Subject: A metal-collecting robot for our club

Hello,

Our robotics club needs one small wheeled robot with arms, for open days. It should drive across a hall floor, find small steel things such as nuts and discs, pick them up, and set them down on the other side of its track. We will build it in our workshop, and we need only the one.

A find weighs up to 20 g and is up to 8 mm thick. The robot should search a strip at least 80 mm wide and drive at 0.15 m/s or more. It should sense walls and table legs in front and behind. The floor is dry and smooth, but a 1:12 ramp joins our two rooms. We would like half an hour of work from a charge.

Between shows it stands on a shelf, in a space 450 mm long, 400 mm wide and 320 mm high. Children carry it, so please keep it under 1.5 kg.

We have a charger for 9.6 V nickel-metal-hydride packs. It gives 0.2 A, and its lead ends in two pins at 2.54 mm pitch. We want to charge without taking the pack out. We write the program ourselves, and our serial lead ends in four pins at the same pitch.

One switch must stop everything. The arm that lifts must not drop when that switch is thrown. Beginners wear out drives, so each drive must come out with hand tools, without breaking a glued joint.

Materials and bought parts should cost about 250 euros. Our own hours are free, and we can have parts cut or made elsewhere if that fits the sum.

Regards,
The club's workshop lead

**Design reasoning**

**What the floor and the finds ask**

The payload is small: 20 g is 0.2 N. Aim matters more, because the robot must place its lifting tool on a find that it has only sensed. The hard cases are the raised arm with a load, the foot of the ramp, and the stop switch thrown with the arm up.

**1. Two arms, one to find and one to lift**

A search coil on a low front arm finds the metal, and an electromagnet on a swinging boom lifts it. A single arm would save a servo, but the magnet's iron would then sit in the coil's field. A gripper would need another drive and closer aim. The magnet's face is 25 mm across and forgives about 12 mm.

The robot stops with the coil over the find, 237 mm ahead of the axle. It lifts the head, turns 27° right on the spot and rolls 92 mm. The find then lies under the tool, beside the front arm. Both moves are timed, since wheel encoders would cost money. An error of 5 % gives 5.6 mm from the turn and 4.6 mm from the roll, together 7 mm on average and 9 mm at worst.

**2. Plywood plates with tabs**

The frame is 3 mm birch plywood, with 6 mm for the slim rail and the lift servo's cheek. Aluminium sheet would need bending or many brackets, and near the coil it would be detected. Printing a deck 258 mm long would be slow. For one robot, laser cutting needs no tooling, which helps the price. It asks for flat pieces, and slots 0.2 mm larger than their tabs.

**3. Two driven wheels, and a castor that stays off the floor**

Two 76 mm wheels on continuous-rotation servos let the robot turn on the spot. At 315°/s they give 5.5 rad/s × 0.038 m = 0.21 m/s. The ramp asks 1.3 kg × 9.81 / 12 = 1.1 N, or 0.02 N m per wheel, against 0.13 N m rated.

The robot runs on its wheels and the front castor. The rear castor only stops tipping. At the foot of the ramp it comes down by 118/12 = 9.8 mm, so it stands 12 mm clear and the tyres keep their load. The cells hang ahead of the axle to keep the front castor loaded.

**4. A search head wider than the strip**

The coil is a D, 90 mm wide. In the search position its sole stands 9.5 mm off the floor at the back and 14.6 mm at the front, so an 8 mm find passes under. Plywood, nylon screws and a printed housing keep metal away from the winding. The arm's estimated 90 g at 125 mm asks 0.11 N m, against 0.33 N m rated.

**5. A boom that hardly loads its servo at the top**

Boom, tool and find come to an estimated 180 g. Taken all at the tool's axis, 150 mm from the pivot, they ask 0.27 N m with the boom level. Raised to 43°, the hanging tool swings outward. Its middle is then 150 cos 43° + 175 sin 43° = 229 mm out, which gives 0.40 N m.

A servo straight on the pivot has 0.3 N m rated, so it would be overloaded there, and the boom would sink when the power is cut. Instead a 7 mm crank pulls an 11 mm lever through a link. The servo's largest load is about 0.21 N m, near 15°. At the top, crank and link lie nearly in line: 41 N acts on an arm of 0.7 mm, or 0.03 N m, which the gears' drag should hold.

The boom therefore swings only at its top. The head is lowered before the tool crosses it, and the tool then passes more than 50 mm above.

**6. A turret that pushes on a ring**

The swing servo stands in a bridge over the boards. The boom tilts the turret with 1.77 N × 0.26 m = 0.46 N m. A 42 mm acetal ring round the servo takes part of this through a greased steel shim, and the servo's two ball bearings take the rest.

The link pulls about 24 mm beside the middle of the servo cheek and bends it sideways. That is why the cheek is 6 mm thick and has three tabs in the turret disc.

**7. A magnet that lets go**

The coil gives 700 turns × 0.32 A = 224 A. Across two air gaps of 1 mm that makes 0.14 T, and about 0.9 N on the 12 mm centre pole alone. A relay reverses the current to release a find that sticks.

**8. One pack, two supplies**

Eight AA cells suit the charger. A 6 V converter feeds servos and magnet, and a separate 5 V regulator feeds the logic. The main toggle cuts both. It stands outside the turret's sweep, so a hand can always reach it. The charging port has a blocking diode, because its two-pin plug can go in the wrong way round.

**How each family is made**

- Frame, arms, turret and boom: laser-cut birch plywood. The servo cheek's screw holes and the bridge's 1 mm socket holes are drilled.
- Wheel hubs, head housing, lamp hoods: printed PETG, shaped to print without support.
- Thrust ring and boom knuckle: milled acetal, which runs well on metal.
- Lift link: laser-cut aluminium with reamed eyes.
- Pivot sleeves, rail bush, magnet pot, core and bobbin: turned.
- Tool cup, tool spacers, turret dowel: sawn from stock.
- Four circuit boards: FR4.
- Bought: five servos with disc horns, tyres, ball castors, cells, switches, infrared sensors and lamps, relay, fasteners.

**Leads across moving joints**

- The boom's ribbon is clipped to the deck and to the turret. The free loop between the clips is its slack for the half turn.
- The head's ribbon passes through the front brackets, above and behind the arm's pivot.
- Every board lead ends in a keyed plug, except the search coil's, which is soldered in.

**Order of assembly and service**

1. Glue the nut keepers with their nuts to the wheel and head servo brackets, then build the frame under the deck.
2. Screw in these three servos from outside, and fit the wheels.
3. Build the front arm and hang it on its horn and bush.
4. Fit the boards, then the bridge, which two screws from below hold.
5. Build the turret on the bench and set it on the swing servo.
6. Build tool and boom, hang the boom, and screw on the link.
7. Glue on the lid, and drive the spline screw through its centre hole.
8. Strap in the cells.

Wheel and head servos come out from outside. The swing and lift servos are screwed against loose nuts. The swing servo is reached by taking off the turret and the bridge.

**Check against the brief**

- 20 g find: met by calculation for the straight lift of a disc centred under the magnet, 0.9 N against 0.2 N at 1 mm gaps. At the boom's top the magnet's face leans by 43°, so friction must also keep the find from sliding. That, nuts, and finds off centre are to be tested.
- 8 mm thickness: 9.5 mm under the head as designed. One degree at the servo moves the head's back edge by 1.9 mm, so the search height must be set on the finished robot and tested.
- 80 mm strip: the coil is 90 mm wide; sensitivity at its edge is to be tested. The coil does not tell where across it a find lies, so the program must first centre the find by small turns, which is also to be tested.
- Set down on the other side: met, the boom swings 180°.
- 0.15 m/s: met, 0.21 m/s at the servos' rated speed.
- Walls and table legs: receivers face front and rear; range to be tested.
- 1:12 ramp: the wheels have the torque, and 2.2 mm is left under the rear castor. Tipping back on the climb is to be tested.
- Half an hour: to be tested. The worst load, 4.5 A at 6 V, draws about 3.5 A from the 2 Ah pack, or 34 minutes.
- Shelf: met, about 408 × 330 × 274 mm with the boom level at the side.
- 1.5 kg: estimated 1.3 kg, to be weighed.
- Charger and serial lead: met, both ports are on the bridge.
- One stop switch: met.
- Arm stays up: at the top the gears' drag has only 0.03 N m to hold, which is to be tested. Stopped lower, the boom sinks through its gears, so this is missed there. The magnet also drops its find. Before release the boom must be given something that holds it at every height without power, with and without a find. A plain friction brake won't do: to hold 0.27 N m with the boom level it would add as much to the lift, and 0.54 N m is more than the 0.43 N m that the servo is rated for at the boom. What has to be worked out is a spring that balances the boom from level to its top, and whether the gears' drag then holds the rest, which a find alone changes by up to 0.05 N m.
- Drives changed with hand tools: met, only screws and nuts hold them, and the lift servo slides out sideways past the glued lid once its link is off.
- 250 euros: not costed, so this stays open until all materials, bought parts and outside work are priced. Plywood, hobby servos and timed moves serve it.

Weak spots:

- The touch-down radius shifts by about 10 mm between a thin find and an 8 mm one. The program must aim between them. That leaves 5 mm, which with the 9 mm of the timed moves can exceed the 12 mm that the magnet forgives, so some finds would be missed at the first try. Before release the worst error of the timed moves must come down from 9 mm to 7 mm, by calibration or by wheel encoders.
- If the lift servo stalls with the boom near level, the plywood at the cheek's foot reaches an estimated 41 MPa of about 51 MPa. This is to be tested. If the boom is blocked near its top, the link pulls harder still. Before release the link's force must therefore be limited, in push and pull, to well short of the 0.9 N m / 7 mm = 129 N of a stall near level, yet above its working pull of up to 41 N. This is missed so far. What has to be worked out is a preloaded spring in the link that gives way both ways, with enough travel for the crank to run on while the boom is blocked. The model still lacks both this limit and the part that must hold the boom at every height without power.
- The centre of mass is only an estimated 13 mm ahead of the axle with the boom at its rearmost, out to the left side. It lies an estimated 110 mm up, so climbing the ramp takes 110 / 12 = 9 mm of that. The 4 mm left is too little to trust to estimates: the centre of mass must be worked out again from weighed parts, and the program must keep the boom turned forward on the ramp.
- The five servo plugs are alike, so leads must be checked before the drives are switched on.

design.py (build123d, millimetres) builds the pieces and their assembly, and ends with product, the parts list, where each made piece names the folder of its shop programs. Part 1 of 3:

FILE: design.py
"""A plywood hobby robot that finds small metal things with a low search head and lifts them with a magnet on a boom.

The front is -x, the wheel axis runs along y through the deck's centre, and the robot's left side is -y.
"""
import math

from build123d import *


# Plywood and its joints
PLY = 3
THICK_PLY = 6
PLAY = 0.2  # of a tab, pin or cup in its laser-cut hole
TAB = 12
SHORT_TAB = 7
M3_HOLE = 3.2
HEAD_HOLE = 6.2  # passes the head of an M3 screw
NUT_H, LOCKNUT_H = 2.4, 4
NUT_FLATS = 5.5
WASHER_D, WASHER_T = 7, 0.5
LARGE_WASHER_D, LARGE_WASHER_T = 9, 0.8
PRINTED_M3_HOLE = 3.4
CABLE_WAY, SMALL_CABLE_WAY = 16, 9  # they pass a six-way and a three-way plug
BOARD_T = 1.6
PIN_PITCH = 2.54
LEAD_IN, SMALL_LEAD_IN = 0.3, 0.2  # chamfers on turned pieces
SLEEVE_BORE = 3.1  # for an M3 screw

# Standard servo, with a 25-tooth spline and a disc horn
SERVO_L, SERVO_W = 40.4, 20
SERVO_UP, SERVO_DOWN = 10, 26.7  # case above and below the underside of the ears
LOW_SERVO_DOWN = 15.4  # low-profile case
SERVO_MID = -10.1  # middle of the case from the output
EARS_L, EAR_T, EAR_HOLE = 54.5, 2.5, 4.4
EAR_PITCH = (49.5, 10)
EAR_HOLES = [(SERVO_MID + i * EAR_PITCH[0] / 2, j * EAR_PITCH[1] / 2) for i in (-1, 1) for j in (-1, 1)]
WINDOW_PLAY = 0.5
KEEPER_X, KEEPER_W = (-2, 5.7), 21  # from a pair of ear holes, away from the case
COLLAR_TOP, SPLINE_TOP, HORN_TOP = 11.6, 15.4, 16.6
SPLINE_D, SPLINE_TEETH, SPLINE_THREAD_L = 5.9, 25, 4.8
HORN_D, HORN_T, HORN_R = 20, 3, 7
HORN_HOLES = [(HORN_R, 0), (0, HORN_R), (-HORN_R, 0), (0, -HORN_R)]

# Deck
DECK_Z = 80
DECK_TOP = DECK_Z + PLY
DECK_R = 123
DECK_SHOULDER = (-27, 122)
DECK_WAIST = (60, 100.5)
DECK_CORNER = (118, 108)
DECK_TAIL = 135
RIBBON_HOLE = (-76, -41)
SENSOR_HOLE = (-99, -50)
WHEEL_LEAD_HOLE = (-39, -86)
SUPPLY_HOLE = (-4, 52)

# Wheels and the box between them
WHEEL_D, TYRE_W = 76, 24
AXLE_Z = WHEEL_D / 2
HUB_D, HUB_SEAT_D, HUB_W, HUB_DISH = 33, 28, 20, 3
TYRE_STRETCH = 0.8  # its bore is so much smaller than the hub
BRACKET_Y = 68  # outer face of a wheel bracket
BRACKET_W, BRACKET_LOW = 44, 17
BRACKET_TABS = (-10, 10)
BULKHEAD_LOW = 56
BULKHEAD_TABS = (-45, 30)
BULKHEAD_X = (-BRACKET_W / 2, BRACKET_W / 2 - PLY)
TRAY_Z, TRAY_W, TRAY_BACK, TRAY_TABS = BULKHEAD_LOW - PLY, 64, 26, (-20, 20)

# Castors and gathering fork
CASTOR_BALL, CASTOR_CUP, CASTOR_OUT = 12, 18, 6.5
FOOT_TOP = CASTOR_OUT + PLY
# The robot runs on its wheels and front castor. The rear castor only stops it tipping back: it stands so far clear that the tyres
# keep their load while the front castor climbs an edge or the foot of a 1:12 ramp.
REAR_CASTOR_Z = CASTOR_OUT + 12
LEG_W, LEG_X = 28, 102
REAR_CASTOR_X = LEG_X + 16
FRONT_CASTOR_X = -124
FORK_NOTCH = -153
FORK_PRONG = [(-141, 7), (-162, 30), (-174, 25)]

# Front arm, measured from its pivot: ahead, to the left and up
ARM_X, ARM_Z = -100, 24
ARM_TILT = 10
RAIL_Y = 37  # inner face of both rails
RAIL_TOP, SLIM_RAIL_LOW = 3, -4
RAIL_BELLY = (45, -20)
HEAD_TOP = -15  # upper face of the head plate
CROSS_X = 110
ROOT_PLATE_X = (23, 51)
ROOT_TAB_X = 30
ROOT_HOLE, RAIL_CABLE_HOLE = (34.5, 0), (56, -5)
RIBBON_CLIP_AT, RIBBON_CLIP, RIBBON_CLIP_EYE = (44, -8), (10, 5, 16), (2.6, 12)
GUSSET = (21, 28)
COIL_X, COIL_R, COIL_BACK, COIL_CORNER = 122, 45, 107, 10
WINDING_T = 2.5
CROSS_TABS = (-22, 22)
NOSE_X = 159
RIM_SCREWS = [(125, -37), (125, 37), (157, -12), (157, 12)]
HOUSING_X, HOUSING_W, HOUSING_WALL = (117, 153), 48, 2
HOUSING_SEAT, HOUSING_ROOF, HOUSING_SCREEN = 42, 46, 50  # heights of board seat, roof and front wall
ROOF_Y = 9
HOUSING_SCREWS = [(135, -11), (135, 2)]
DETECTOR_X, DETECTOR_Y = (110, 150), (-36, 8)
DETECTOR_SCREWS, DETECTOR_HOLE, DETECTOR_PILOT = [(121, -20), (146, 4)], 2.4, 1.9
LAMP_AT = (114, 3)
COIL_PLUG_CASE, COIL_PLUG_PITCH, COIL_LEAD_Y = (7, 9, 11), 4, -4
SERVO_BRACKET_Y = RAIL_Y - HORN_TOP - PLY
PIVOT_BRACKET_Y = -34
FRONT_WEB_X = -59
FRONT_TAB_X, FRONT_WEB_TAB_Y = -84, -6
FRONT_WAY_X, FRONT_WAY_Z = -79, 60  # for the head's cables
BUSH_D, BUSH_FLANGE_D, BUSH_FLANGE_T = 7, 10, 1
PIVOT_D, PIVOT_PLAY = 5, 0.05
RAIL_FLOAT = 1  # of the bush along its sleeve, for the plywood's scatter
RAIL_SLEEVE_L = RAIL_Y + THICK_PLY + BUSH_FLANGE_T + RAIL_FLOAT + PIVOT_BRACKET_Y - WASHER_T

# Bridge
BRIDGE_TOP = 193
BRIDGE_X, BRIDGE_W = (-68, 96), 65
BRIDGE_BELLY_X, BRIDGE_BELLY_W = (-25, 57), 80
BRIDGE_TABS = (-19, 19)
BRIDGE_LEG_X = (BRIDGE_X[0], BRIDGE_X[1] - PLY)
APRON_H = 20
BRIDGE_SCREWS = [(x + PLY / 2, 0) for x in BRIDGE_LEG_X]  # from under the deck
BRIDGE_NUT_Z, BRIDGE_SLOT_L, DRIVER_WAY = DECK_TOP + 5, 10, 8
SWING_X = 16
BUTTONS = [(-15, -25), (75, -21)]
TOGGLES = [(63, 9), (79, 9)]  # drives and main; the main toggle is the stop switch, and stands outside the turret's sweep
BUTTON_D, TOGGLE_D, PANEL_THREAD_L, PANEL_NUT_H = 7, 6, 7, 2  # threaded bushes, 0.75 pitch
TOGGLE_CASE, TOGGLE_PINS = (13, 8, 10), 8
BUTTON_CASE_D, BUTTON_CASE_H, BUTTON_PINS, TERMINAL_L = 9.5, 11, 4, 5
GREY_CABLE_HOLE = (-51, -10)
PORT_CABLE_HOLE = (-16, 26)
SPARE_HOLES = [(-38, -10), (-1, -25), (13, -25), (66, 24)]
SPARE_CABLE_HOLE = (-2, 26)
SERVICE_SOCKET, SOCKET_WAYS, SOCKET_H = (-42, 34), 12, 3.5
SOCKET_TAIL_L, SOCKET_TAIL_HOLE = 7, 1
SERVICE_PLUG, PLUG_WAYS, PORT_W, PORT_H = (-32, 40), 13, 5, 3
SHIM_BORE, SHIM_T = 30, 1
THRUST_D, THRUST_BORE, THRUST_FLAT_Y = 42, 23, -14
THRUST_H, THRUST_FEET_H = HORN_TOP - SHIM_T, COLLAR_TOP + 0.4  # faced to bear on the shim when the horn is home
THRUST_CHANNEL = SERVO_W + WINDOW_PLAY
THRUST_SCREWS, THRUST_PILOT, THRUST_PILOT_L = [(-7, 15), (7, 15)], 2.3, 9

# Turret, measured from the swing axis on top of its disc: along the boom, to its left and up
BOOM_HEADING = -83.5
TURRET_Z = BRIDGE_TOP + HORN_TOP + PLY
TURRET_D, TURRET_H = 44, 24
LID_D = 46
LID_BACK, LID_EAR = -27, (-38, -29)  # it ends at the lift servo
LID_HOLES = [(18, 2), (0, 18)]
DOWEL_D, DOWEL_Y = 4, -16
SWING_HORN_TURN = 45  # its screws stand clear of both cheeks
BOOM_Y, BOOM_W = 4, 20
BOOM_SLEEVE_L = BOOM_W + 0.4
# The inner faces of the cheeks: two washers lie between the sleeve and the servo cheek, and one at the short cheek.
SERVO_CHEEK_Y, SHORT_CHEEK_Y = BOOM_Y - BOOM_SLEEVE_L / 2 - 2 * LARGE_WASHER_T, BOOM_Y + BOOM_SLEEVE_L / 2 + LARGE_WASHER_T
CHEEK_BACK, CHEEK_SHOULDER = -14, 19
CHEEK_FEET, SERVO_CHEEK_TAB, SHORT_CHEEK_TAB = (-10.5, 10.5), 10, -9
DISC_TAIL_X, DISC_TAIL_W, DISC_TAIL_R = -42, 16, 4  # it ends short of the inner toggle
TOWER_FOOT = -35  # the servo cheek's third tab, in the disc's tail
PIVOT_X, PIVOT_Z = 30, 6.5
LEVER, LEVER_LEAN = 11, 20.5  # from the boom's pivot to the link's pin
LINK_L, LINK_W = 71, 7
# The boom swings only at its top, where crank and link lie nearly in line: its weight then asks 0.03 N m of the servo,
# less than the drag of the gears, so it stays up when the power is cut.
LIFT_TOP, DEAD_CENTRE = 43, 43.2
LIFT_SERVO_Z, TOWER_W, TOWER_TOP = 20.5, 27, 61  # the servo stands on end, to keep the tail short
LEVER_PIN, TOP_PIN = [(LEVER * math.sin(math.radians(lean)), LEVER * math.cos(math.radians(lean))) for lean in (LEVER_LEAN, LEVER_LEAN - DEAD_CENTRE)]
LIFT_SERVO_X = PIVOT_X + TOP_PIN[0] - math.sqrt((LINK_L - HORN_R) ** 2 - (PIVOT_Z + TOP_PIN[1] - LIFT_SERVO_Z) ** 2)
TOWER_X = (LIFT_SERVO_X - TOWER_W / 2, LIFT_SERVO_X + TOWER_W / 2)
TO_PIN = Vector(PIVOT_X + LEVER_PIN[0] - LIFT_SERVO_X, PIVOT_Z + LEVER_PIN[1] - LIFT_SERVO_Z)
CRANK_RISE = math.degrees(math.atan2(TO_PIN.Y, TO_PIN.X) - math.acos((TO_PIN.length ** 2 + HORN_R ** 2 - LINK_L ** 2) / (2 * TO_PIN.length * HORN_R)))
LINK_RISE = math.degrees(math.asin((TO_PIN.Y - HORN_R * math.sin(math.radians(CRANK_RISE))) / LINK_L))
TURRET_CLIP_X, DECK_CLIP_AT = 10, (70, -8)  # the two ends of the boom ribbon's free loop
CRANK_D, CRANK_SHOULDER_D, CRANK_SHOULDER_L, CRANK_L = 4.5, 6, 2.5, 6
PIN_D, PIN_SEAT_D, LINK_EYE_D = 3, 2.97, 3.1  # the seat stretches the acetal by 1 %
LINK_PIN_L, LINK_PIN_OUT = 16, 3.6

# Boom, measured from its pivot
BOOM_L, BOOM_TOP, BOOM_ROOT_R = 177, 14, 7
BOOM_INSIDE = BOOM_W - 2 * PLY
FLOOR_Z = -1
FLOOR_TABS = (36, 80, 124)
FLOOR_SLOT_X = 108
FLOOR_SCREWS = (140, 168)
KNUCKLE_L = 22
KNUCKLE_PINS = [(12, 0), (17, 7)]
LINK_NOTCH, LINK_NOTCH_R = (9, 5), 3.5  # room for the link in the boom's side
POST_X, POST_TOP, POST_FOOT = (146, 162), 10, -91
POST_MID = sum(POST_X) / 2
KNEE_L, KNEE_R = 14, 13
POST_HOLES = [(POST_MID + 1, -26 - 14 * k) for k in range(3)]
TAPE_X, TAPE_T = (60, 87), 0.2
TIE_X, TIE_T = 118, 0.8
SIDE_HOLE, PIN_HOLE_D = (141, 9), 2.2

# Tool
TOOL_X = 150
HANGER_D = 40
HANGER_R = 14
HANGER_SCREWS = [(HANGER_R, 0), (0, HANGER_R), (-HANGER_R, 0), (0, -HANGER_R)]
TOOL_LEAD_HOLE, MAGNET_WIRE_HOLE, EARTH_HOLE = (-9, -10), (9, -10), (13, -9)
WIRE_NOTCH = 2
HANGER_SPARE_HOLE, TOOL_SPARE_HOLE = (7, -15), (13, -6)
TAG_L, TAG_T, TAG_TURN = 11, 0.5, -50
SPACER_D, SPACER_WALL, SPACER_L = 4, 0.4, 46
STUD_L, STUD_OUT = 65, 1.5  # threaded rod, and its tip above the locknut
TOOL_TOP = POST_FOOT - PLY - WASHER_T - SPACER_L - NUT_H
RELAY_CASE, RELAY_PITCH, RELAY_PIN_L = (19, 15.5, 22), (5, 7.5), 3.5
CUP_D, CUP_WALL, CUP_L, SLEEVE_L = 40, 2, 69, 48
CUP_DISC_D = CUP_D - 2 * CUP_WALL - 2 * PLAY  # the tube's bore is as drawn by its maker; epoxy fills the gap
POT_D, POT_BORE, POT_H, POT_FLOOR = 25, 21, 18, 3
CORE_D, SHOE_D, SHOE_T, CORE_THREAD_L, CORE_DRILL_L = 9, 12, 1.5, 8, 10
BOBBIN_D, BOBBIN_BARREL, BOBBIN_BORE, BOBBIN_L, BOBBIN_CHEEK = 20.6, 12, 9.2, 13.2, 1.5
M4_HOLE, M4_CORE = 4.5, 3.3
MAGNET_LEAD_R, MAGNET_LEAD_HOLE = 8, 2
MAGNET_TOP = TOOL_TOP - CUP_L - 1 + POT_H

# Boards, measured from the deck's centre
POWER_X, POWER_Y = (-59, 39), (-100, 41)
POWER_POSTS = [(x, y) for x in (-54, 34) for y in (-95, 36)]
CONTROL_X, CONTROL_Y = (-44, 32), (-90, -16)
CONTROL_POSTS = [(x, y) for x in (-40, 28) for y in (-86, -20)]
SENSOR_X, SENSOR_Y = (-59, -17), (-13, 29)
SENSOR_POSTS = [(x, y) for x in (-55, -21) for y in (-9, 25)]
POWER_POST_L, CONTROL_POST_L, SENSOR_POST_L = 40, 15, 25
POWER_Z = DECK_TOP + POWER_POST_L
CONTROL_Z = POWER_Z + BOARD_T + CONTROL_POST_L
SENSOR_Z = POWER_Z + BOARD_T + SENSOR_POST_L
BOARD_LEVELS = [(POWER_POSTS, POWER_Z), (CONTROL_POSTS, CONTROL_Z), (SENSOR_POSTS, SENSOR_Z)]

# Keyed sockets on the boards, and the coil's two solder holes: x, y, the direction of the row of pins, their number and pitch
# On each board, sockets that take the same plug have the same pin-out.
VH, NV, KK, PH = 3.96, 5, PIN_PITCH, 2  # JST VH, JST NV, Molex KK 254, JST PH
POWER_SOCKETS = {"cells": (-8, 35, 0, 2, VH), "main switch": (8, 35, 0, 3, VH), "drive switch": (22, 35, 0, 2, NV),
                 "left wheel": (-51, -76, 90, 3, KK), "right wheel": (-22, 35, 0, 3, KK), "head servo": (-36, 35, 0, 3, KK),
                 "swing servo": (18, -12, 0, 3, KK), "tool": (34, 0, 90, 5, PH), "supply": (-51, -32, 90, 5, KK), "pulses": (16, -95, 0, 6, KK),
                 "lift servo": (34, 14, 90, 3, KK), "charge": (4, 15.5, 0, 2, KK)}
CONTROL_SOCKETS = {"supply": (26, -68, 90, 5, KK), "head": (26, -48, 90, 6, PH), "pulses": (-24, -84, 0, 6, KK), "sensors": (-24, -21, 0, 7, KK),
                   "panel": (16, -21, 0, 4, PH), "service": (-2, -21, 0, 4, KK), "detector": (-39, -34, 90, 2, KK)}
SENSOR_SOCKETS = {"controller": (-38, -9, 0, 7, KK), "left": (-55, 4, 90, 3, PH), "right": (-42, 25, 0, 3, PH), "rear": (-21, 4, 90, 3, PH),
                  "low": (-38, 18, 0, 3, PH), "left lamp": (-55, 13, 90, 2, PH), "right lamp": (-33, 25, 0, 2, PH), "rear lamp": (-21, 13, 90, 2, PH)}
DETECTOR_SOCKETS = {"controller": (114, -15, 90, 6, PH), "count": (114, -30, 90, 2, PH), "coil": (124, 3, 0, 2, PH), "receiver": (135, 3, 0, 3, PH)}
PLUG_H = 8  # where the wires leave a plug

# Cells: eight AA, welded up as a square pack. It lies across the robot ahead of the axle, and keeps the front castor loaded in every pose.
PACK_X, PACK_L, PACK_W, CELL_D = -39.5, 101, 29, 14.5
PACK_Z = TRAY_Z - PACK_W / 2
STRAP_W, STRAP_T, STRAP_Y = 12, 0.8, (-40, 40)

# Rim sensors: place on the deck and heading
CAN_W, CAN_H, PAD_T = 14, 14, 2
RECEIVERS = [(-86, -70, 180), (-87, 81, 150), (125, 3, 0)]
LOW_RECEIVER = (-97, -78, 220)
HEAD_RECEIVER = (130, 17, 30)
HOODS = [(-85, -51, 180), (-97, 66, 150), (126, 21, 0)]
HOOD_D, HOOD_H, HOOD_BACK, HOOD_FRONT, HOOD_LAMP_Z = 10, 16, -3.5, 3.8, 11
CLIPS = [(-119, -10), (-119, 6)]
CLIP_EYE_Z = 3.5
SLEEVE_ENDS = [(-104, 19, 108), (-116, 18, 91)]

STANDING = (Align.CENTER, Align.CENTER, Align.MIN)
HANGING = (Align.CENTER, Align.CENTER, Align.MAX)


# Sketch features that the plywood pieces share

def panel(x, y, mode=Mode.ADD):
    """A rectangle between two x and two y."""
    with Locations((sum(x) / 2, sum(y) / 2)):
        Rectangle(abs(x[1] - x[0]), abs(y[1] - y[0]), mode=mode)


def holes(points, d):
    with Locations(*points):
        Circle(d / 2, mode=Mode.SUBTRACT)


def tabs(along, y, length=TAB):
    """Tabs that stand between y and y + PLY."""
    with Locations(*[(x, y + PLY / 2) for x in along]):
        Rectangle(length, PLY)


def slots(points, length=TAB, turn=0, thickness=PLY):
    with Locations(*points):
        Rectangle(length + PLAY, thickness + PLAY, rotation=turn, mode=Mode.SUBTRACT)


def servo_window(at, turn=0):
    """Window and ear holes of a standard servo whose output stands at this point, with a notch that passes its grommet."""
    with Locations(Location(at, turn)):
        with Locations((SERVO_MID, 0)):
            Rectangle(SERVO_L + WINDOW_PLAY, SERVO_W + WINDOW_PLAY, mode=Mode.SUBTRACT)
        with Locations((SERVO_MID + SERVO_L / 2, 0)):
            Rectangle(3.4, 4.4, mode=Mode.SUBTRACT)
        holes(EAR_HOLES, M3_HOLE)


def horn_pattern(turn=0):
    """Holes for a disc horn's four screws and its centre screw."""
    with Locations(Rot(0, 0, turn)):
        holes(HORN_HOLES, M3_HOLE)
    holes([(0, 0)], HEAD_HOLE)


def round_corners(sketch, points, radius):
    fillet([sketch.vertices().sort_by_distance((*p, 0))[0] for p in points], radius)


def mirrored(point):
    return (point[0], -point[1])


# Chassis

def make_deck():
    with BuildPart() as deck:
        with BuildSketch() as plan:
            with BuildLine():
                ThreePointArc(DECK_SHOULDER, (-DECK_R, 0), mirrored(DECK_SHOULDER))
                ThreePointArc(mirrored(DECK_SHOULDER), mirrored(DECK_WAIST), mirrored(DECK_CORNER))
                ThreePointArc(mirrored(DECK_CORNER), (DECK_TAIL, 0), DECK_CORNER)
                ThreePointArc(DECK_CORNER, DECK_WAIST, DECK_SHOULDER)
            make_face()
            round_corners(plan, [DECK_SHOULDER, mirrored(DECK_SHOULDER)], 35)
            round_corners(plan, [DECK_CORNER, mirrored(DECK_CORNER)], 2)
            slots([(x, side * (BRACKET_Y - PLY / 2)) for x in BRACKET_TABS for side in (-1, 1)], SHORT_TAB)
            slots([(x + PLY / 2, y) for x in BULKHEAD_X for y in BULKHEAD_TABS], turn=90)
            slots([(x + PLY / 2, y) for x in BRIDGE_LEG_X for y in BRIDGE_TABS], turn=90)
            slots([(FRONT_TAB_X, y + PLY / 2) for y in (SERVO_BRACKET_Y, PIVOT_BRACKET_Y)])
            slots([(FRONT_WEB_X + PLY / 2, FRONT_WEB_TAB_Y)], turn=90)
            castor_leg_slots(LEG_X)
            holes(POWER_POSTS + BRIDGE_SCREWS, M3_HOLE)
            holes([RIBBON_HOLE, SUPPLY_HOLE], CABLE_WAY)
            holes([SENSOR_HOLE, WHEEL_LEAD_HOLE], SMALL_CABLE_WAY)
        extrude(amount=PLY)
    return deck.part


def make_wheel_bracket():
    half = BRACKET_W / 2
    with BuildPart() as bracket:
        with BuildSketch() as side:
            panel((-half, half), (BRACKET_LOW, BULKHEAD_LOW))
            round_corners(side, [(-half, BRACKET_LOW), (half, BRACKET_LOW)], 10)
            panel((PLY - half, half - PLY), (BULKHEAD_LOW, DECK_Z))
            tabs(BRACKET_TABS, DECK_Z, SHORT_TAB)
            servo_window((0, AXLE_Z), -90)
        extrude(amount=PLY)
    return bracket.part


def make_nut_keeper():
    """Holds the two nuts of a servo's ear captive behind its bracket, so that the servo is changed from outside."""
    with BuildPart() as keeper:
        with BuildSketch() as plan:
            panel(KEEPER_X, (-KEEPER_W / 2, KEEPER_W / 2))
            fillet(plan.vertices().group_by(Axis.X)[-1], 3)
            with GridLocations(0, EAR_PITCH[1], 1, 2):
                RegularPolygon((NUT_FLATS + PLAY) / 2, 6, major_radius=False, mode=Mode.SUBTRACT)
        extrude(amount=PLY)
    return keeper.part


def make_bulkhead():
    with BuildPart() as bulkhead:
        with BuildSketch():
            panel((-BRACKET_Y, BRACKET_Y), (BULKHEAD_LOW, DECK_Z))
            tabs(BULKHEAD_TABS, DECK_Z)
            tabs(TRAY_TABS, TRAY_Z)
            with Locations((0, BULKHEAD_LOW)):
                SlotOverall(2 * CABLE_WAY, CABLE_WAY, rotation=90, mode=Mode.SUBTRACT)  # for the head servo's lead
        extrude(amount=PLY)
    return bulkhead.part


def make_cell_tray():
    """Closes the box between the wheels from below; the cell pack is strapped under its shelf."""
    with BuildPart() as tray:
        with BuildSketch() as plan:
            with Locations((PACK_X, 0)):
                RectangleRounded(PACK_W, PACK_L, 3)
            panel((PACK_X, TRAY_BACK), (-TRAY_W / 2, TRAY_W / 2))
            fillet(plan.vertices().group_by(Axis.X)[-1], 3)
            slots([(x + PLY / 2, y) for x in BULKHEAD_X for y in TRAY_TABS], turn=90)
        extrude(amount=PLY)
    return tray.part


def castor_leg_slots(x):
    """Slots for the three legs, which stand as a U from x on."""
    slots([(x + LEG_W / 2, side * (LEG_W + PLY) / 2) for side in (-1, 1)])
    slots([(x + PLY / 2, 0)], turn=90)


def make_castor_leg():
    with BuildPart() as leg:
        with BuildSketch():
            panel((-LEG_W / 2, LEG_W / 2), (REAR_CASTOR_Z + PLY, DECK_Z))
            tabs([0], DECK_Z)
            tabs([0], REAR_CASTOR_Z)
        extrude(amount=PLY)
    return leg.part


def make_castor_foot():
    with BuildPart() as foot:
        with BuildSketch():
            with Locations((LEG_W / 2, 0)):
                RectangleRounded(LEG_W + 8, LEG_W + 14, 4)
            castor_leg_slots(0)
            holes([(REAR_CASTOR_X - LEG_X, 0)], CASTOR_CUP + PLAY)
        extrude(amount=PLY)
    return foot.part


def front_bracket_outline(nose):
    """From the fork up to the deck, with a nose that the arm's root plate sweeps round."""
    back = FRONT_WEB_X + PLY
    Polygon((ARM_X - nose, FOOT_TOP), (back, FOOT_TOP), (back, DECK_Z), (ARM_X, DECK_Z), (ARM_X, ARM_Z + 20),
            (ARM_X - nose / 2, ARM_Z + 17), (ARM_X - nose, ARM_Z + 7), align=None)
    tabs([FRONT_TAB_X], DECK_Z)
    tabs([FRONT_TAB_X], CASTOR_OUT)
    holes([(FRONT_WAY_X, FRONT_WAY_Z)], CABLE_WAY)


def make_servo_bracket():
    with BuildPart() as bracket:
        with BuildSketch():
            front_bracket_outline(20)
            servo_window((ARM_X, ARM_Z), 180)
        extrude(amount=PLY)
    return bracket.part


def make_pivot_bracket():
    with BuildPart() as bracket:
        with BuildSketch():
            front_bracket_outline(9)
            holes([(ARM_X, ARM_Z)], M3_HOLE)
        extrude(amount=PLY)
    return bracket.part


def make_front_web():
    with BuildPart() as web:
        with BuildSketch():
            panel((PIVOT_BRACKET_Y + PLY, SERVO_BRACKET_Y), (FOOT_TOP, DECK_Z))
            tabs([FRONT_WEB_TAB_Y], DECK_Z)
            tabs([FRONT_WEB_TAB_Y], CASTOR_OUT)
            holes([(FRONT_WEB_TAB_Y, FRONT_WAY_Z)], CABLE_WAY)
        extrude(amount=PLY)
    return web.part


def make_gathering_fork():
    """A V that keeps tall things from the front castor; finds are picked up beside it. Its shank is the foot of the front brackets."""
    back, left, right = FRONT_WEB_X + 7, PIVOT_BRACKET_Y - 3, SERVO_BRACKET_Y + 7
    neck, tip = FORK_PRONG[0][0], FORK_PRONG[-1]
    with BuildPart() as fork:
        with BuildSketch() as plan:
            Polygon((back, left), (back, right), (neck, right), *FORK_PRONG, (FORK_NOTCH, 0),
                    *[mirrored(p) for p in FORK_PRONG[::-1]], (ARM_X - 9, left), align=None)
            round_corners(plan, [(back, left), (back, right), (neck, right)], 4)
            round_corners(plan, [tip, mirrored(tip)], 1)
            slots([(FRONT_TAB_X, y + PLY / 2) for y in (SERVO_BRACKET_Y, PIVOT_BRACKET_Y)])
            slots([(FRONT_WEB_X + PLY / 2, FRONT_WEB_TAB_Y)], turn=90)
            holes([(FRONT_CASTOR_X, 0)], CASTOR_CUP + PLAY)
            holes(BRIDGE_SCREWS[:1], DRIVER_WAY)
        extrude(amount=PLY)
    return fork.part


def make_wheel_hub():
    """The tyre sits between two flared rims; the flat inner face lies on the servo's horn."""
    seat, rim, face = HUB_SEAT_D / 2, HUB_D / 2, HUB_W - HUB_DISH
    with BuildPart() as hub:
        with BuildSketch(Plane.XZ):
            Polygon((0, 0), (rim, 0), (rim, 1), (seat, 4), (seat, HUB_W - 4), (rim, HUB_W - 1), (rim, HUB_W),
                    (seat, HUB_W), (seat, face), (0, face), align=None)
        revolve(axis=Axis.Z)
        with BuildSketch(Plane.XY.offset(face)):
            with PolarLocations((seat + 4) / 2, 4, 45):
                Rectangle(seat - 3, 2.4)  # spokes
            with PolarLocations(seat - 1.25, 4):
                Rectangle(3.5, 2.4)
        extrude(amount=HUB_DISH - 1)
        with BuildSketch():
            with Locations(*HORN_HOLES):
                Circle(PRINTED_M3_HOLE / 2)
            Circle(HEAD_HOLE / 2)
        extrude(amount=HUB_W, mode=Mode.SUBTRACT)
    return hub.part


# Bridge

def make_bridge_top():
    half, belly = BRIDGE_W / 2, BRIDGE_BELLY_W / 2
    front, back = BRIDGE_BELLY_X
    socket_l, plug_l = SOCKET_WAYS * PIN_PITCH, PLUG_WAYS * PIN_PITCH
    with BuildPart() as top:
        with BuildSketch():
            Polygon((BRIDGE_X[0], -half), (front - 2, -half), (front + 2, -belly), (back - 2, -belly), (back + 2, -half),
                    (BRIDGE_X[1], -half), (BRIDGE_X[1], half), (back + 2, half), (back - 2, belly), (front, belly),
                    (front, half), (BRIDGE_X[0], half), align=None)
            panel((SERVICE_SOCKET[0] - socket_l / 2 - 2, front), (half, SERVICE_SOCKET[1] + 3))  # ledges for the two ports
            with Locations(SERVICE_PLUG):
                Rectangle(plug_l, PORT_W + 1)
            with Locations(SERVICE_SOCKET), GridLocations(PIN_PITCH, 0, SOCKET_WAYS, 1):
                Circle(SOCKET_TAIL_HOLE / 2, mode=Mode.SUBTRACT)
            slots([(x + PLY / 2, y) for x in BRIDGE_LEG_X for y in BRIDGE_TABS], turn=90)
            servo_window((SWING_X, 0))
            holes([(SWING_X + x, y) for x, y in THRUST_SCREWS], M3_HOLE)
            holes(BUTTONS, BUTTON_D + PLAY)
            holes(TOGGLES, TOGGLE_D + PLAY)
            holes([PORT_CABLE_HOLE, GREY_CABLE_HOLE, SPARE_CABLE_HOLE], 8)
            holes(SPARE_HOLES, 4.5)
        extrude(amount=PLY)
    return top.part


def make_bridge_leg():
    """Its lower tabs stand dry in the deck, and a screw between them draws it down by a nut in a T-slot."""
    half, top = BRIDGE_W / 2, BRIDGE_TOP - PLY
    with BuildPart() as leg:
        with BuildSketch():
            panel((-half, half), (DECK_TOP, top))
            panel((half - PLY, half), (top - APRON_H, top), Mode.SUBTRACT)
            tabs(BRIDGE_TABS, top)
            tabs(BRIDGE_TABS, DECK_Z)
            panel((-M3_HOLE / 2, M3_HOLE / 2), (DECK_TOP, DECK_TOP + BRIDGE_SLOT_L), Mode.SUBTRACT)
            panel((-(NUT_FLATS + PLAY) / 2, (NUT_FLATS + PLAY) / 2), (BRIDGE_NUT_Z, BRIDGE_NUT_Z + NUT_H + PLAY), Mode.SUBTRACT)
        extrude(amount=PLY)
    return leg.part


def make_bridge_apron():
    with BuildPart() as apron:
        with BuildSketch():
            panel(BRIDGE_X, (0, APRON_H))
        extrude(amount=PLY)
    return apron.part


def make_thrust_ring():
    """Straddles the swing servo and is screwed to the bridge; the steel shim under the turret's disc runs on it, greased."""
    with BuildPart() as ring:
        Cylinder(THRUST_D / 2, THRUST_H, align=STANDING)
        Cylinder(THRUST_BORE / 2, THRUST_H, align=STANDING, mode=Mode.SUBTRACT)
        with BuildSketch():
            Rectangle(THRUST_D + 2, THRUST_CHANNEL)
            panel((-THRUST_D, THRUST_D), (-THRUST_D, THRUST_FLAT_Y))
        extrude(amount=THRUST_FEET_H, mode=Mode.SUBTRACT)
        with Locations(*[Location((x, y, 0), (180, 0, 0)) for x, y in THRUST_SCREWS]):
            Hole(THRUST_PILOT / 2, THRUST_PILOT_L)
    return ring.part


# Turret

def make_turret_disc():
    """Cheeks and dowel are glued in on the bench, and sanded flush below before the shim goes on."""
    outside = SERVO_CHEEK_Y - THICK_PLY
    inside = outside + DISC_TAIL_W
    with BuildPart() as disc:
        with BuildSketch() as plan:
            Circle(TURRET_D / 2)
            # The link pulls beside the servo cheek and bends it sideways: the tail is its flange under the servo's window
            panel((DISC_TAIL_X, 0), (outside, inside))
            round_corners(plan, [(DISC_TAIL_X, inside), (-TURRET_D / 2, inside)], DISC_TAIL_R)
            horn_pattern(SWING_HORN_TURN)
            slots([(x, SERVO_CHEEK_Y - THICK_PLY / 2) for x in (TOWER_FOOT, *CHEEK_FEET)], SHORT_TAB, thickness=THICK_PLY)
            slots([(0, SHORT_CHEEK_Y + PLY / 2)], SHORT_TAB)
            holes([(0, DOWEL_Y)], DOWEL_D + PLAY)
        extrude(amount=PLY)
    return disc.part


def cheek_outline(back, shoulder):
    with BuildLine() as edge:
        Polyline((PIVOT_X + PIVOT_Z, PIVOT_Z), (PIVOT_X + PIVOT_Z, shoulder), (LID_D / 2, TURRET_H), (back, TURRET_H), (back, 0), (PIVOT_X, 0))
        RadiusArc((PIVOT_X, 0), (PIVOT_X + PIVOT_Z, PIVOT_Z), -PIVOT_Z)
    make_face(edge.edges())
    holes([(PIVOT_X, PIVOT_Z)], M3_HOLE)


def make_short_cheek():
    """Its shoulder keeps the link on its pin."""
    with BuildPart() as cheek:
        with BuildSketch():
            cheek_outline(CHEEK_BACK, CHEEK_SHOULDER)
            tabs([0], -PLY, SHORT_TAB)
            tabs([SHORT_CHEEK_TAB], TURRET_H, SHORT_TAB)
        extrude(amount=PLY)
    return cheek.part


def make_servo_cheek():
    with BuildPart() as cheek:
        with BuildSketch() as side:
            cheek_outline(TOWER_X[0], TURRET_H / 2)
            panel(TOWER_X, (0, TOWER_TOP))
            round_corners(side, [(TOWER_X[0], 0), *[(x, TOWER_TOP) for x in TOWER_X]], 5)
            tabs([TOWER_FOOT, *CHEEK_FEET], -PLY, SHORT_TAB)
            tabs([SERVO_CHEEK_TAB], TURRET_H, SHORT_TAB)
            panel((CHEEK_FEET[0] + SHORT_TAB / 2, CHEEK_FEET[1] - SHORT_TAB / 2), (0, 1), Mode.SUBTRACT)  # clears the horn screws' washers
            servo_window((LIFT_SERVO_X, LIFT_SERVO_Z), -90)
        extrude(amount=THICK_PLY)
    return cheek.part


def make_turret_lid():
    """Its centre hole passes a driver to the spline screw, and a ball-ended key to the four horn screws."""
    beside_servo = SERVO_CHEEK_Y - LOW_SERVO_DOWN - 0.6
    with BuildPart() as lid:
        with BuildSketch() as plan:
            with BuildLine():
                Polyline((0, -LID_D / 2), LID_EAR, (LID_EAR[0], beside_servo), (LID_BACK, beside_servo), (LID_BACK, LID_D / 2), (0, LID_D / 2))
                ThreePointArc((0, LID_D / 2), (LID_D / 2, 0), (0, -LID_D / 2))
            make_face()
            round_corners(plan, [LID_EAR, (LID_BACK, LID_D / 2)], 2)
            slots([(LIFT_SERVO_X, SERVO_CHEEK_Y - THICK_PLY / 2)], TOWER_W, thickness=THICK_PLY)
            slots([(SERVO_CHEEK_TAB, SERVO_CHEEK_Y - THICK_PLY / 2)], SHORT_TAB, thickness=THICK_PLY)
            slots([(SHORT_CHEEK_TAB, SHORT_CHEEK_Y + PLY / 2)], SHORT_TAB)
            holes([(0, DOWEL_Y)], DOWEL_D + PLAY)
            holes([(0, 0)], HEAD_HOLE)
            holes(LID_HOLES, 2.5)
        extrude(amount=PLY)
    return lid.part


def make_turret_dowel():
    with BuildPart() as dowel:
        Cylinder(DOWEL_D / 2, TURRET_H + 2 * PLY, align=STANDING)
    return dowel.part


def make_lift_link():
    with BuildPart() as link:
        with BuildSketch():
            panel((0, LINK_L), (-LINK_W / 2, LINK_W / 2))
            Circle(4.5)
            with Locations((LINK_L, 0)):
                Circle(3.6)
            holes([(0, 0)], CRANK_D)
            holes([(LINK_L, 0)], LINK_EYE_D)
        extrude(amount=PLY)
    return link.part


def make_crank_sleeve():
    with BuildPart() as sleeve:
        Cylinder(CRANK_SHOULDER_D / 2, CRANK_SHOULDER_L, align=STANDING)
        Cylinder((CRANK_D - PIVOT_PLAY) / 2, CRANK_L, align=STANDING)
        chamfer(sleeve.edges().group_by(Axis.Z)[-1], SMALL_LEAD_IN)
        Cylinder(SLEEVE_BORE / 2, CRANK_L, align=STANDING, mode=Mode.SUBTRACT)
    return sleeve.part


def pivot_sleeve(length):
    """A journal on an M3 screw: the locknut is drawn snug against it, and the joint stays free."""
    with BuildPart() as sleeve:
        Cylinder((PIVOT_D - PIVOT_PLAY) / 2, length, align=STANDING)
        chamfer(sleeve.edges().group_by(Axis.Z)[-1], LEAD_IN)
        Cylinder(SLEEVE_BORE / 2, length, align=STANDING, mode=Mode.SUBTRACT)
    return sleeve.part


def make_boom_sleeve():
    return pivot_sleeve(BOOM_SLEEVE_L)


def make_rail_sleeve():
    return pivot_sleeve(RAIL_SLEEVE_L)


# Boom

def boom_outline(*lower_edge):
    """The root that turns about the pivot, then along the lower edge to the tip and back along the top."""
    with BuildLine() as edge:
        Polyline((0, -BOOM_ROOT_R), *lower_edge, (lower_edge[-1][0], BOOM_TOP), (-BOOM_ROOT_R, BOOM_TOP), (-BOOM_ROOT_R, 0))
        RadiusArc((-BOOM_ROOT_R, 0), (0, -BOOM_ROOT_R), -BOOM_ROOT_R)
    make_face(edge.edges())


def make_boom_side():
    with BuildPart() as side:
        with BuildSketch() as outline:
            boom_outline((POST_X[1], -BOOM_ROOT_R), (BOOM_L, FLOOR_Z))
            panel((-2 * BOOM_ROOT_R, LINK_NOTCH[0]), (LINK_NOTCH[1], 2 * BOOM_TOP), Mode.SUBTRACT)
            round_corners(outline, [LINK_NOTCH], LINK_NOTCH_R)
            slots([(x, FLOOR_Z + PLY / 2) for x in FLOOR_TABS])
            holes([(0, 0)], PIVOT_D + 0.5)
            holes(KNUCKLE_PINS, PIN_D + PLAY)
            holes([SIDE_HOLE], PIN_HOLE_D)
        extrude(amount=PLY)
    return side.part


def make_boom_knuckle():
    """Fills the boom's root: its bore is the boom's bearing, and the link's pin stands out of its side."""
    with BuildPart() as knuckle:
        with BuildSketch():
            boom_outline((KNUCKLE_L, -BOOM_ROOT_R))
            holes([(0, 0)], PIVOT_D)
            holes(KNUCKLE_PINS + [LEVER_PIN], PIN_SEAT_D)
        extrude(amount=BOOM_INSIDE)
    return knuckle.part


def make_boom_floor():
    half = BOOM_INSIDE / 2
    with BuildPart() as floor:
        with BuildSketch():
            panel((KNUCKLE_L, BOOM_L), (-half, half))
            tabs(FLOOR_TABS, half)
            tabs(FLOOR_TABS, -half - PLY)
            for side in (-1, 1):
                panel((POST_X[0] - PLAY / 2, POST_X[1] + PLAY / 2), (side * (half - PLY), side * half), Mode.SUBTRACT)
            holes([(x, 0) for x in FLOOR_SCREWS], M3_HOLE)
            with Locations((FLOOR_SLOT_X, 0)):
                SlotOverall(16, 8, mode=Mode.SUBTRACT)  # the tool's ribbon drops through
        extrude(amount=PLY)
    return floor.part


def make_boom_cap():
    with BuildPart() as cap:
        with BuildSketch():
            panel((-BOOM_W / 2, BOOM_W / 2), (FLOOR_Z, BOOM_TOP))
        extrude(amount=PLY)
    return cap.part


def make_post_side():
    """Its knee bears under the boom's floor and stiffens the corner."""
    with BuildPart() as side:
        with BuildSketch() as outline:
            panel(POST_X, (POST_FOOT, POST_TOP))
            panel((POST_X[0] - KNEE_L, POST_X[0]), (-BOOM_ROOT_R, FLOOR_Z))
            round_corners(outline, [(POST_X[0], -BOOM_ROOT_R)], KNEE_R)
            tabs([POST_MID], POST_FOOT - PLY, SHORT_TAB)
            holes(POST_HOLES, 2.5)
        extrude(amount=PLY)
    return side.part


def make_post_web():
    with BuildPart() as web:
        with BuildSketch():
            panel((PLY - BOOM_INSIDE / 2, BOOM_INSIDE / 2 - PLY), (POST_FOOT, FLOOR_Z))
        extrude(amount=PLY)
    return web.part


# Tool

def make_hanger_disc():
    """The wires slip out through notches in its rim, so the tool comes off with its ribbon."""
    with BuildPart() as disc:
        with BuildSketch():
            Circle(HANGER_D / 2)
            slots([(POST_MID - TOOL_X, side * (BOOM_INSIDE - PLY) / 2) for side in (-1, 1)], SHORT_TAB)
            holes(HANGER_SCREWS, M3_HOLE)
            holes([TOOL_LEAD_HOLE], 8)
            holes([EARTH_HOLE], 2.5)
            with Locations(*[Location((x, y), math.degrees(math.atan2(y, x))) for x, y in (TOOL_LEAD_HOLE, EARTH_HOLE)]):
                Rectangle(HANGER_D / 2, WIRE_NOTCH, align=(Align.MIN, Align.CENTER), mode=Mode.SUBTRACT)
            holes([HANGER_SPARE_HOLE], PIN_HOLE_D)
        extrude(amount=PLY)
    return disc.part


def make_tool_spacer():
    with BuildPart() as spacer:
        with BuildSketch():
            Circle(SPACER_D / 2)
            holes([(0, 0)], SPACER_D - 2 * SPACER_WALL)
        extrude(amount=SPACER_L)
    return spacer.part


def make_tool_disc():
    with BuildPart() as disc:
        with BuildSketch():
            Circle(CUP_DISC_D / 2)
            holes(HANGER_SCREWS, M3_HOLE)
            holes([MAGNET_WIRE_HOLE], 4)
            holes([TOOL_SPARE_HOLE], PIN_HOLE_D)
        extrude(amount=PLY)
    return disc.part


def make_tool_cup():
    with BuildPart() as cup:
        with BuildSketch():
            Circle(CUP_D / 2)
            holes([(0, 0)], CUP_D - 2 * CUP_WALL)
        extrude(amount=CUP_L)
    return cup.part


def make_magnet_plate():
    with BuildPart() as plate:
        with BuildSketch():
            Circle(CUP_DISC_D / 2)
            holes([(0, 0)], M4_HOLE)
            holes([(MAGNET_LEAD_R, 0)], 3)
        extrude(amount=PLY)
    return plate.part


def make_magnet_pot():
    """The outer pole; its mouth is at +z."""
    with BuildPart() as pot:
        Cylinder(POT_D / 2, POT_H, align=STANDING)
        chamfer(pot.edges().group_by(Axis.Z)[-1], LEAD_IN)
        with Locations((0, 0, POT_FLOOR)):
            Cylinder(POT_BORE / 2, POT_H, align=STANDING, mode=Mode.SUBTRACT)
        Hole(M4_HOLE / 2)
        with Locations((MAGNET_LEAD_R, 0)):
            Hole(MAGNET_LEAD_HOLE / 2)
    return pot.part


def make_magnet_core():
    """The inner pole: its shoe is at z = 0, and the M4 tool screw enters its other end."""
    length = POT_H - POT_FLOOR
    with BuildPart() as core:
        Cylinder(SHOE_D / 2, SHOE_T, align=STANDING)
        Cylinder(CORE_D / 2, length, align=STANDING)
        chamfer(core.edges().group_by(Axis.Z)[-1], LEAD_IN)
        with Locations((0, 0, length)):
            Hole(2, CORE_THREAD_L)
            Hole(M4_CORE / 2, CORE_DRILL_L)
    return core.part


def make_magnet_bobbin():
    with BuildPart() as bobbin:
        Cylinder(BOBBIN_BARREL / 2, BOBBIN_L, align=STANDING)
        with Locations((0, 0, 0), (0, 0, BOBBIN_L - BOBBIN_CHEEK)):
            Cylinder(BOBBIN_D / 2, BOBBIN_CHEEK, align=STANDING)
        Hole(BOBBIN_BORE / 2)
        with Locations((MAGNET_LEAD_R, 0, BOBBIN_CHEEK)):
            Hole(MAGNET_LEAD_HOLE / 2, BOBBIN_CHEEK)
    return bobbin.part


# Front arm

def make_deep_rail():
    with BuildPart() as rail:
        with BuildSketch():
            Polygon((0, RAIL_TOP), (0, -12), RAIL_BELLY, (COIL_BACK - 1, HEAD_TOP), (CROSS_X, HEAD_TOP),
                    (CROSS_X, SLIM_RAIL_LOW), (CROSS_X + PLY, SLIM_RAIL_LOW), (CROSS_X + PLY, RAIL_TOP), align=None)
            Circle(12.5)
            horn_pattern()
            slots([(ROOT_TAB_X, RAIL_TOP - (PLY - PLAY) / 2)])
            holes([RAIL_CABLE_HOLE], 8)
        extrude(amount=PLY)
    return rail.part


def make_slim_rail():
    with BuildPart() as rail:
        with BuildSketch():
            panel((0, CROSS_X + PLY), (SLIM_RAIL_LOW, RAIL_TOP))
            Circle(8)
            holes([(0, 0)], BUSH_D + PLAY)
            slots([(ROOT_TAB_X, RAIL_TOP - (PLY - PLAY) / 2)])
        extrude(amount=THICK_PLY)
    return rail.part


def make_rail_bush():
    with BuildPart() as bush:
        Cylinder(BUSH_FLANGE_D / 2, BUSH_FLANGE_T, align=STANDING)
        Cylinder(BUSH_D / 2, BUSH_FLANGE_T + THICK_PLY, align=STANDING)
        chamfer(bush.edges().group_by(Axis.Z)[-1], LEAD_IN)
        Hole(PIVOT_D / 2)
    return bush.part


def make_root_plate():
    back, front = ROOT_PLATE_X
    with BuildPart() as plate:
        with BuildSketch():
            Polygon((back, -RAIL_Y), (front, -RAIL_Y), (front, -13), (front - 4, -11), (front - 5, 18),
                    (ROOT_TAB_X + TAB / 2, RAIL_Y), (back, RAIL_Y), align=None)
            tabs([ROOT_TAB_X], -RAIL_Y - PLY)
            panel((ROOT_TAB_X - TAB / 2, ROOT_TAB_X + TAB / 2), (RAIL_Y, RAIL_Y + THICK_PLY))
            holes([ROOT_HOLE], 16)
        extrude(amount=PLY)
    return plate.part


def make_cross_plate():
    with BuildPart() as plate:
        with BuildSketch():
            panel((-RAIL_Y - PLY, RAIL_Y + THICK_PLY), (HEAD_TOP, SLIM_RAIL_LOW))
            panel((-RAIL_Y, RAIL_Y), (SLIM_RAIL_LOW, RAIL_TOP))
            tabs(CROSS_TABS, HEAD_TOP - PLY)
        extrude(amount=PLY)
    return plate.part


def make_gusset():
    with BuildPart() as gusset:
        with BuildSketch():
            Polygon((0, 0), (0, -GUSSET[1]), (-3, -GUSSET[1]), (-GUSSET[0], -4), (-GUSSET[0], 0), align=None)
        extrude(amount=PLY)
    return gusset.part


def coil_outline(inset=0, mode=Mode.ADD):
    """The D of the search head."""
    r, back, corner = COIL_R - inset, COIL_BACK + inset, COIL_CORNER - inset
    with BuildLine() as rim:
        ThreePointArc((COIL_X, -r), (COIL_X + r, 0), (COIL_X, r))
        FilletPolyline((COIL_X, r), (back, r), (back, -r), (COIL_X, -r), radius=corner)
    make_face(rim.edges(), mode=mode)


def make_head_plate():
    with BuildPart() as plate:
        with BuildSketch():
            coil_outline()
            slots([(CROSS_X + PLY / 2, y) for y in CROSS_TABS], turn=90)
            slots([(NOSE_X, 0)], SHORT_TAB)
            holes(RIM_SCREWS + HOUSING_SCREWS, M3_HOLE)
        extrude(amount=PLY)
    return plate.part


def make_coil_core():
    with BuildPart() as core:
        with BuildSketch():
            coil_outline(WINDING_T)
            holes(RIM_SCREWS + HOUSING_SCREWS, M3_HOLE)
        extrude(amount=PLY)
    return core.part


def make_coil_sole():
    with BuildPart() as sole:
        with BuildSketch():
            coil_outline(1)
            holes(RIM_SCREWS + HOUSING_SCREWS, HEAD_HOLE)
        extrude(amount=PLY)
    return sole.part


def make_nose_rib():
    """Meets an obstacle before the winding does."""
    tip = COIL_X + COIL_R + 5
    with BuildPart() as rib:
        with BuildSketch() as side:
            panel((HOUSING_X[1] + 1, tip), (0, 6))
            round_corners(side, [(tip, 6)], 3)
            tabs([NOSE_X], -PLY, SHORT_TAB)
        extrude(amount=PLY)
    return rib.part

def make_head_housing():
    """Holds the detector board and the head's receiver well above the coil."""
    (back, front), half, wall = HOUSING_X, HOUSING_W / 2, HOUSING_WALL
    with BuildPart() as housing:
        with BuildSketch(Plane.YZ.offset(back)):
            Polygon((-half, 0), (half, 0), (half, HOUSING_ROOF), (ROOF_Y, HOUSING_ROOF), (ROOF_Y, HOUSING_SEAT), (-half, HOUSING_SEAT), align=None)
        extrude(amount=front - back)
        with BuildSketch(Plane.YZ.offset(front - wall)):
            panel((-half, half), (0, HOUSING_SCREEN))
        extrude(amount=wall)
        fillet(housing.edges().filter_by(Axis.Z).filter_by(lambda e: e.length >= HOUSING_SEAT), 1.5)
        with BuildSketch(Plane.YZ.offset(back + wall)):  # the roof's underside slopes, to print without support
            Polygon((wall - half, wall), (half - wall, wall), (half - wall, HOUSING_SEAT - 15), (ROOF_Y, HOUSING_SEAT),
                    (wall - half, HOUSING_SEAT), align=None)
        extrude(amount=front - back - 2 * wall, mode=Mode.SUBTRACT)
        with BuildSketch():
            with Locations(*DETECTOR_SCREWS):
                Circle(3)
            panel((DETECTOR_SCREWS[1][0], front - 1), (DETECTOR_SCREWS[1][1] - 1, DETECTOR_SCREWS[1][1] + 1))
        extrude(amount=HOUSING_SEAT)
        with Locations(*[(x, y, HOUSING_SEAT) for x, y in DETECTOR_SCREWS]):
            Hole(DETECTOR_PILOT / 2, 8)
        with Locations(*[(x, y, wall) for x, y in HOUSING_SCREWS]):
            Hole(PRINTED_M3_HOLE / 2, wall)
    return housing.part


def make_lamp_hood():
    """Keeps an infrared lamp's side light from its receiver; the beam leaves along +x."""
    with BuildPart() as hood:
        with BuildSketch():
            Circle(HOOD_D / 2)
            panel((HOOD_BACK, HOOD_FRONT), (-HOOD_D, HOOD_D), Mode.INTERSECT)
        extrude(amount=HOOD_H)
        chamfer(hood.edges().group_by(Axis.Z)[-1], 0.6)
        with Locations(Location((0, 0, HOOD_LAMP_Z), (0, 90, 0))):
            Hole(5.2 / 2)
    return hood.part


# Boards

def bare_board(x, y, screws, d=M3_HOLE):
    with BuildPart() as board:
        with BuildSketch():
            panel(x, y)
            holes(screws, d)
        extrude(amount=BOARD_T)
    return board.part


def make_power_board():
    return bare_board(POWER_X, POWER_Y, POWER_POSTS + CONTROL_POSTS + SENSOR_POSTS)


def make_controller_board():
    return bare_board(CONTROL_X, CONTROL_Y, CONTROL_POSTS)


def make_sensor_board():
    return bare_board(SENSOR_X, SENSOR_Y, SENSOR_POSTS)


def make_detector_board():
    return bare_board(DETECTOR_X, DETECTOR_Y, DETECTOR_SCREWS, DETECTOR_HOLE)


# Bought units

def make_servo_case(down=SERVO_DOWN):
    with BuildPart() as case:
        with BuildSketch(Plane.XY.offset(-down)):
            with Locations((SERVO_MID, 0)):
                RectangleRounded(SERVO_L, SERVO_W, 1)
        extrude(amount=down + SERVO_UP)
        for z in (-3, 7 - down):  # seams between lid, middle and floor
            with BuildSketch(Plane.XY.offset(z)):
                with Locations((SERVO_MID, 0)):
                    Rectangle(SERVO_L + 1, SERVO_W + 1)
                    Rectangle(SERVO_L - 0.6, SERVO_W - 0.6, mode=Mode.SUBTRACT)
            extrude(amount=-0.25, mode=Mode.SUBTRACT)
        with BuildSketch():
            with Locations((SERVO_MID, 0)):
                RectangleRounded(EARS_L, SERVO_W, 1.6)
            holes(EAR_HOLES, EAR_HOLE)
        extrude(amount=EAR_T)
        with BuildSketch(Plane.XY.offset(SERVO_UP)):
            Circle(6.5)
            with Locations((-8, 0)):
                Circle(5)
        extrude(amount=COLLAR_TOP - SERVO_UP)
        with Locations((0, 0, COLLAR_TOP)):
            Hole(SPLINE_D / 2 + 0.05, 2)
        with Locations((SERVO_MID + SERVO_L / 2, 0, 4 - down)):
            Box(3, 4.2, 2.4)  # the lead's grommet
        with BuildSketch(Plane.XZ):  # a rib on each ear
            with Locations((SERVO_MID, EAR_T)):
                Trapezoid(EARS_L - 2, 2.5, 22, align=(Align.CENTER, Align.MIN))
        extrude(amount=0.6, both=True)
        with Locations((SERVO_MID - 11, 0, SERVO_UP)):
            Box(12, SERVO_W - 5, 0.6, mode=Mode.SUBTRACT)  # sunk panel in the lid
        with Locations(Location((SERVO_MID, 0, -down), (180, 0, 0))), GridLocations(SERVO_L - 5.4, SERVO_W - 5.4, 2, 2):
            Hole(2, 1.5)  # the four case screws
            with Locations((0, 0, -1.5)):
                Cylinder(1.6, 1.2, align=STANDING)
    return case.part


def spline(play=0):
    """The 25-tooth servo spline."""
    Polygon(*[Vector(SPLINE_D / 2 + play - 0.3 * (k % 2), 0).rotate(Axis.Z, 180 * k / SPLINE_TEETH) for k in range(2 * SPLINE_TEETH)], align=None)


def make_servo_output():
    with BuildPart() as output:
        with Locations((0, 0, COLLAR_TOP)):
            Cylinder(SPLINE_D / 2, 2, align=HANGING)
        with BuildSketch(Plane.XY.offset(COLLAR_TOP)):
            spline()
        extrude(amount=SPLINE_TOP - COLLAR_TOP)
        with Locations((0, 0, SPLINE_TOP)):
            Hole(1.5, SPLINE_THREAD_L)
    return output.part


def make_servo_horn():
    with BuildPart() as horn:
        with Locations((0, 0, HORN_TOP)):
            Cylinder(HORN_D / 2, HORN_T, align=HANGING)
            Cylinder(4.5, HORN_TOP - COLLAR_TOP - 0.5, align=HANGING)
        Hole(M3_HOLE / 2)
        with Locations(*HORN_HOLES):
            Hole(1.5)
        with BuildSketch():
            spline(0.02)
        extrude(amount=SPLINE_TOP, mode=Mode.SUBTRACT)
    return horn.part


def make_tyre():
    seat, rim, low = (HUB_SEAT_D - TYRE_STRETCH) / 2, (HUB_D - TYRE_STRETCH) / 2, (HUB_W - TYRE_W) / 2
    with BuildPart() as tyre:
        with BuildSketch(Plane.XZ) as section:
            Polygon((rim, 0), (rim + 4, low), (WHEEL_D / 2, low), (WHEEL_D / 2, low + TYRE_W), (rim + 4, low + TYRE_W),
                    (rim, HUB_W), (rim, HUB_W - 1), (seat, HUB_W - 4), (seat, 4), (rim, 1), align=None)
            fillet(section.vertices().group_by(Axis.X)[-1], 10)
        revolve(axis=Axis.Z)
    return tyre.part


def make_castor_housing():
    with BuildPart() as housing:
        Cylinder(CASTOR_CUP / 2, 9.5, align=STANDING)
        fillet(housing.edges().group_by(Axis.Z)[-1], 2)
        Cylinder(11, 2, align=HANGING)
        Cone(6.6, 9.5, 2.5, align=HANGING)
        with Locations((0, 0, CASTOR_BALL / 2 - CASTOR_OUT)):
            Sphere(CASTOR_BALL / 2 + 0.1, mode=Mode.SUBTRACT)
    return housing.part


def make_castor_ball():
    with BuildPart() as ball:
        with Locations((0, 0, CASTOR_BALL / 2 - CASTOR_OUT)):
            Sphere(CASTOR_BALL / 2)
    return ball.part


def make_cell_pack():
    """Four rows of two cells in a shrunk sleeve."""
    with BuildPart() as pack:
        with BuildSketch(Plane.XZ):
            RectangleRounded(PACK_W, PACK_W, CELL_D / 2)
        extrude(amount=PACK_L / 2, both=True)
        fillet(pack.faces().filter_by(Axis.Y).edges(), 1)
    return pack.part


def make_cell_strap():
    with BuildPart() as strap:
        for grow, mode in ((STRAP_T, Mode.ADD), (0, Mode.SUBTRACT)):
            half = PACK_W / 2 + grow
            with BuildSketch(Plane.XZ) as loop:
                panel((-half, half), (-half, half + PLY))
                fillet(loop.vertices().group_by(Axis.Y)[0], CELL_D / 2 + grow)
            extrude(amount=STRAP_W / 2, both=True, mode=mode)
    return strap.part


def make_toggle():
    """Its case seats behind the panel at z = 0."""
    with BuildPart() as toggle:
        Box(*TOGGLE_CASE, align=HANGING)
        Cylinder(TOGGLE_D / 2, PANEL_THREAD_L, align=STANDING)
        with Locations((0, 0, -TOGGLE_CASE[2])), GridLocations(TOGGLE_PINS, 0, 2, 1):
            Box(0.8, 2, TERMINAL_L, align=HANGING)
        with Locations(Location((0, 0, PANEL_THREAD_L - 1), (0, 8, 0))):
            Cone(1.2, 1.5, 10, align=STANDING)
            with Locations((0, 0, 10)):
                Sphere(1.5)
    return toggle.part


def make_button():
    """Its case seats behind the panel at z = 0."""
    with BuildPart() as button:
        Cylinder(BUTTON_CASE_D / 2, BUTTON_CASE_H, align=HANGING)
        Cylinder(BUTTON_D / 2, PANEL_THREAD_L, align=STANDING)
        with Locations((0, 0, -BUTTON_CASE_H)), GridLocations(BUTTON_PINS, 0, 2, 1):
            Box(0.6, 2, TERMINAL_L, align=HANGING)
        Cylinder(2, PANEL_THREAD_L + 5, align=STANDING)
    return button.part


def make_button_cap():
    with BuildPart() as cap:
        with Locations((0, 0, PANEL_THREAD_L + 2)):
            Cylinder(3.5, 5.5, align=STANDING)
        fillet(cap.edges().group_by(Axis.Z)[-1], 1.5)
        Cylinder(3.96 / 2, PANEL_THREAD_L + 5, align=STANDING, mode=Mode.SUBTRACT)
    return cap.part


def make_service_socket():
    """A low strip of contacts at 2.54 mm pitch, open upward; its tails pass through the bridge."""
    with BuildPart() as socket:
        Box(SOCKET_WAYS * PIN_PITCH + 0.5, PIN_PITCH, SOCKET_H, align=STANDING)
        with GridLocations(PIN_PITCH, 0, SOCKET_WAYS, 1):
            Box(0.6, 0.6, SOCKET_TAIL_L, align=HANGING)
            with Locations((0, 0, SOCKET_H)):
                Box(1, 1, SOCKET_H - 0.5, align=HANGING, mode=Mode.SUBTRACT)
    return socket.part
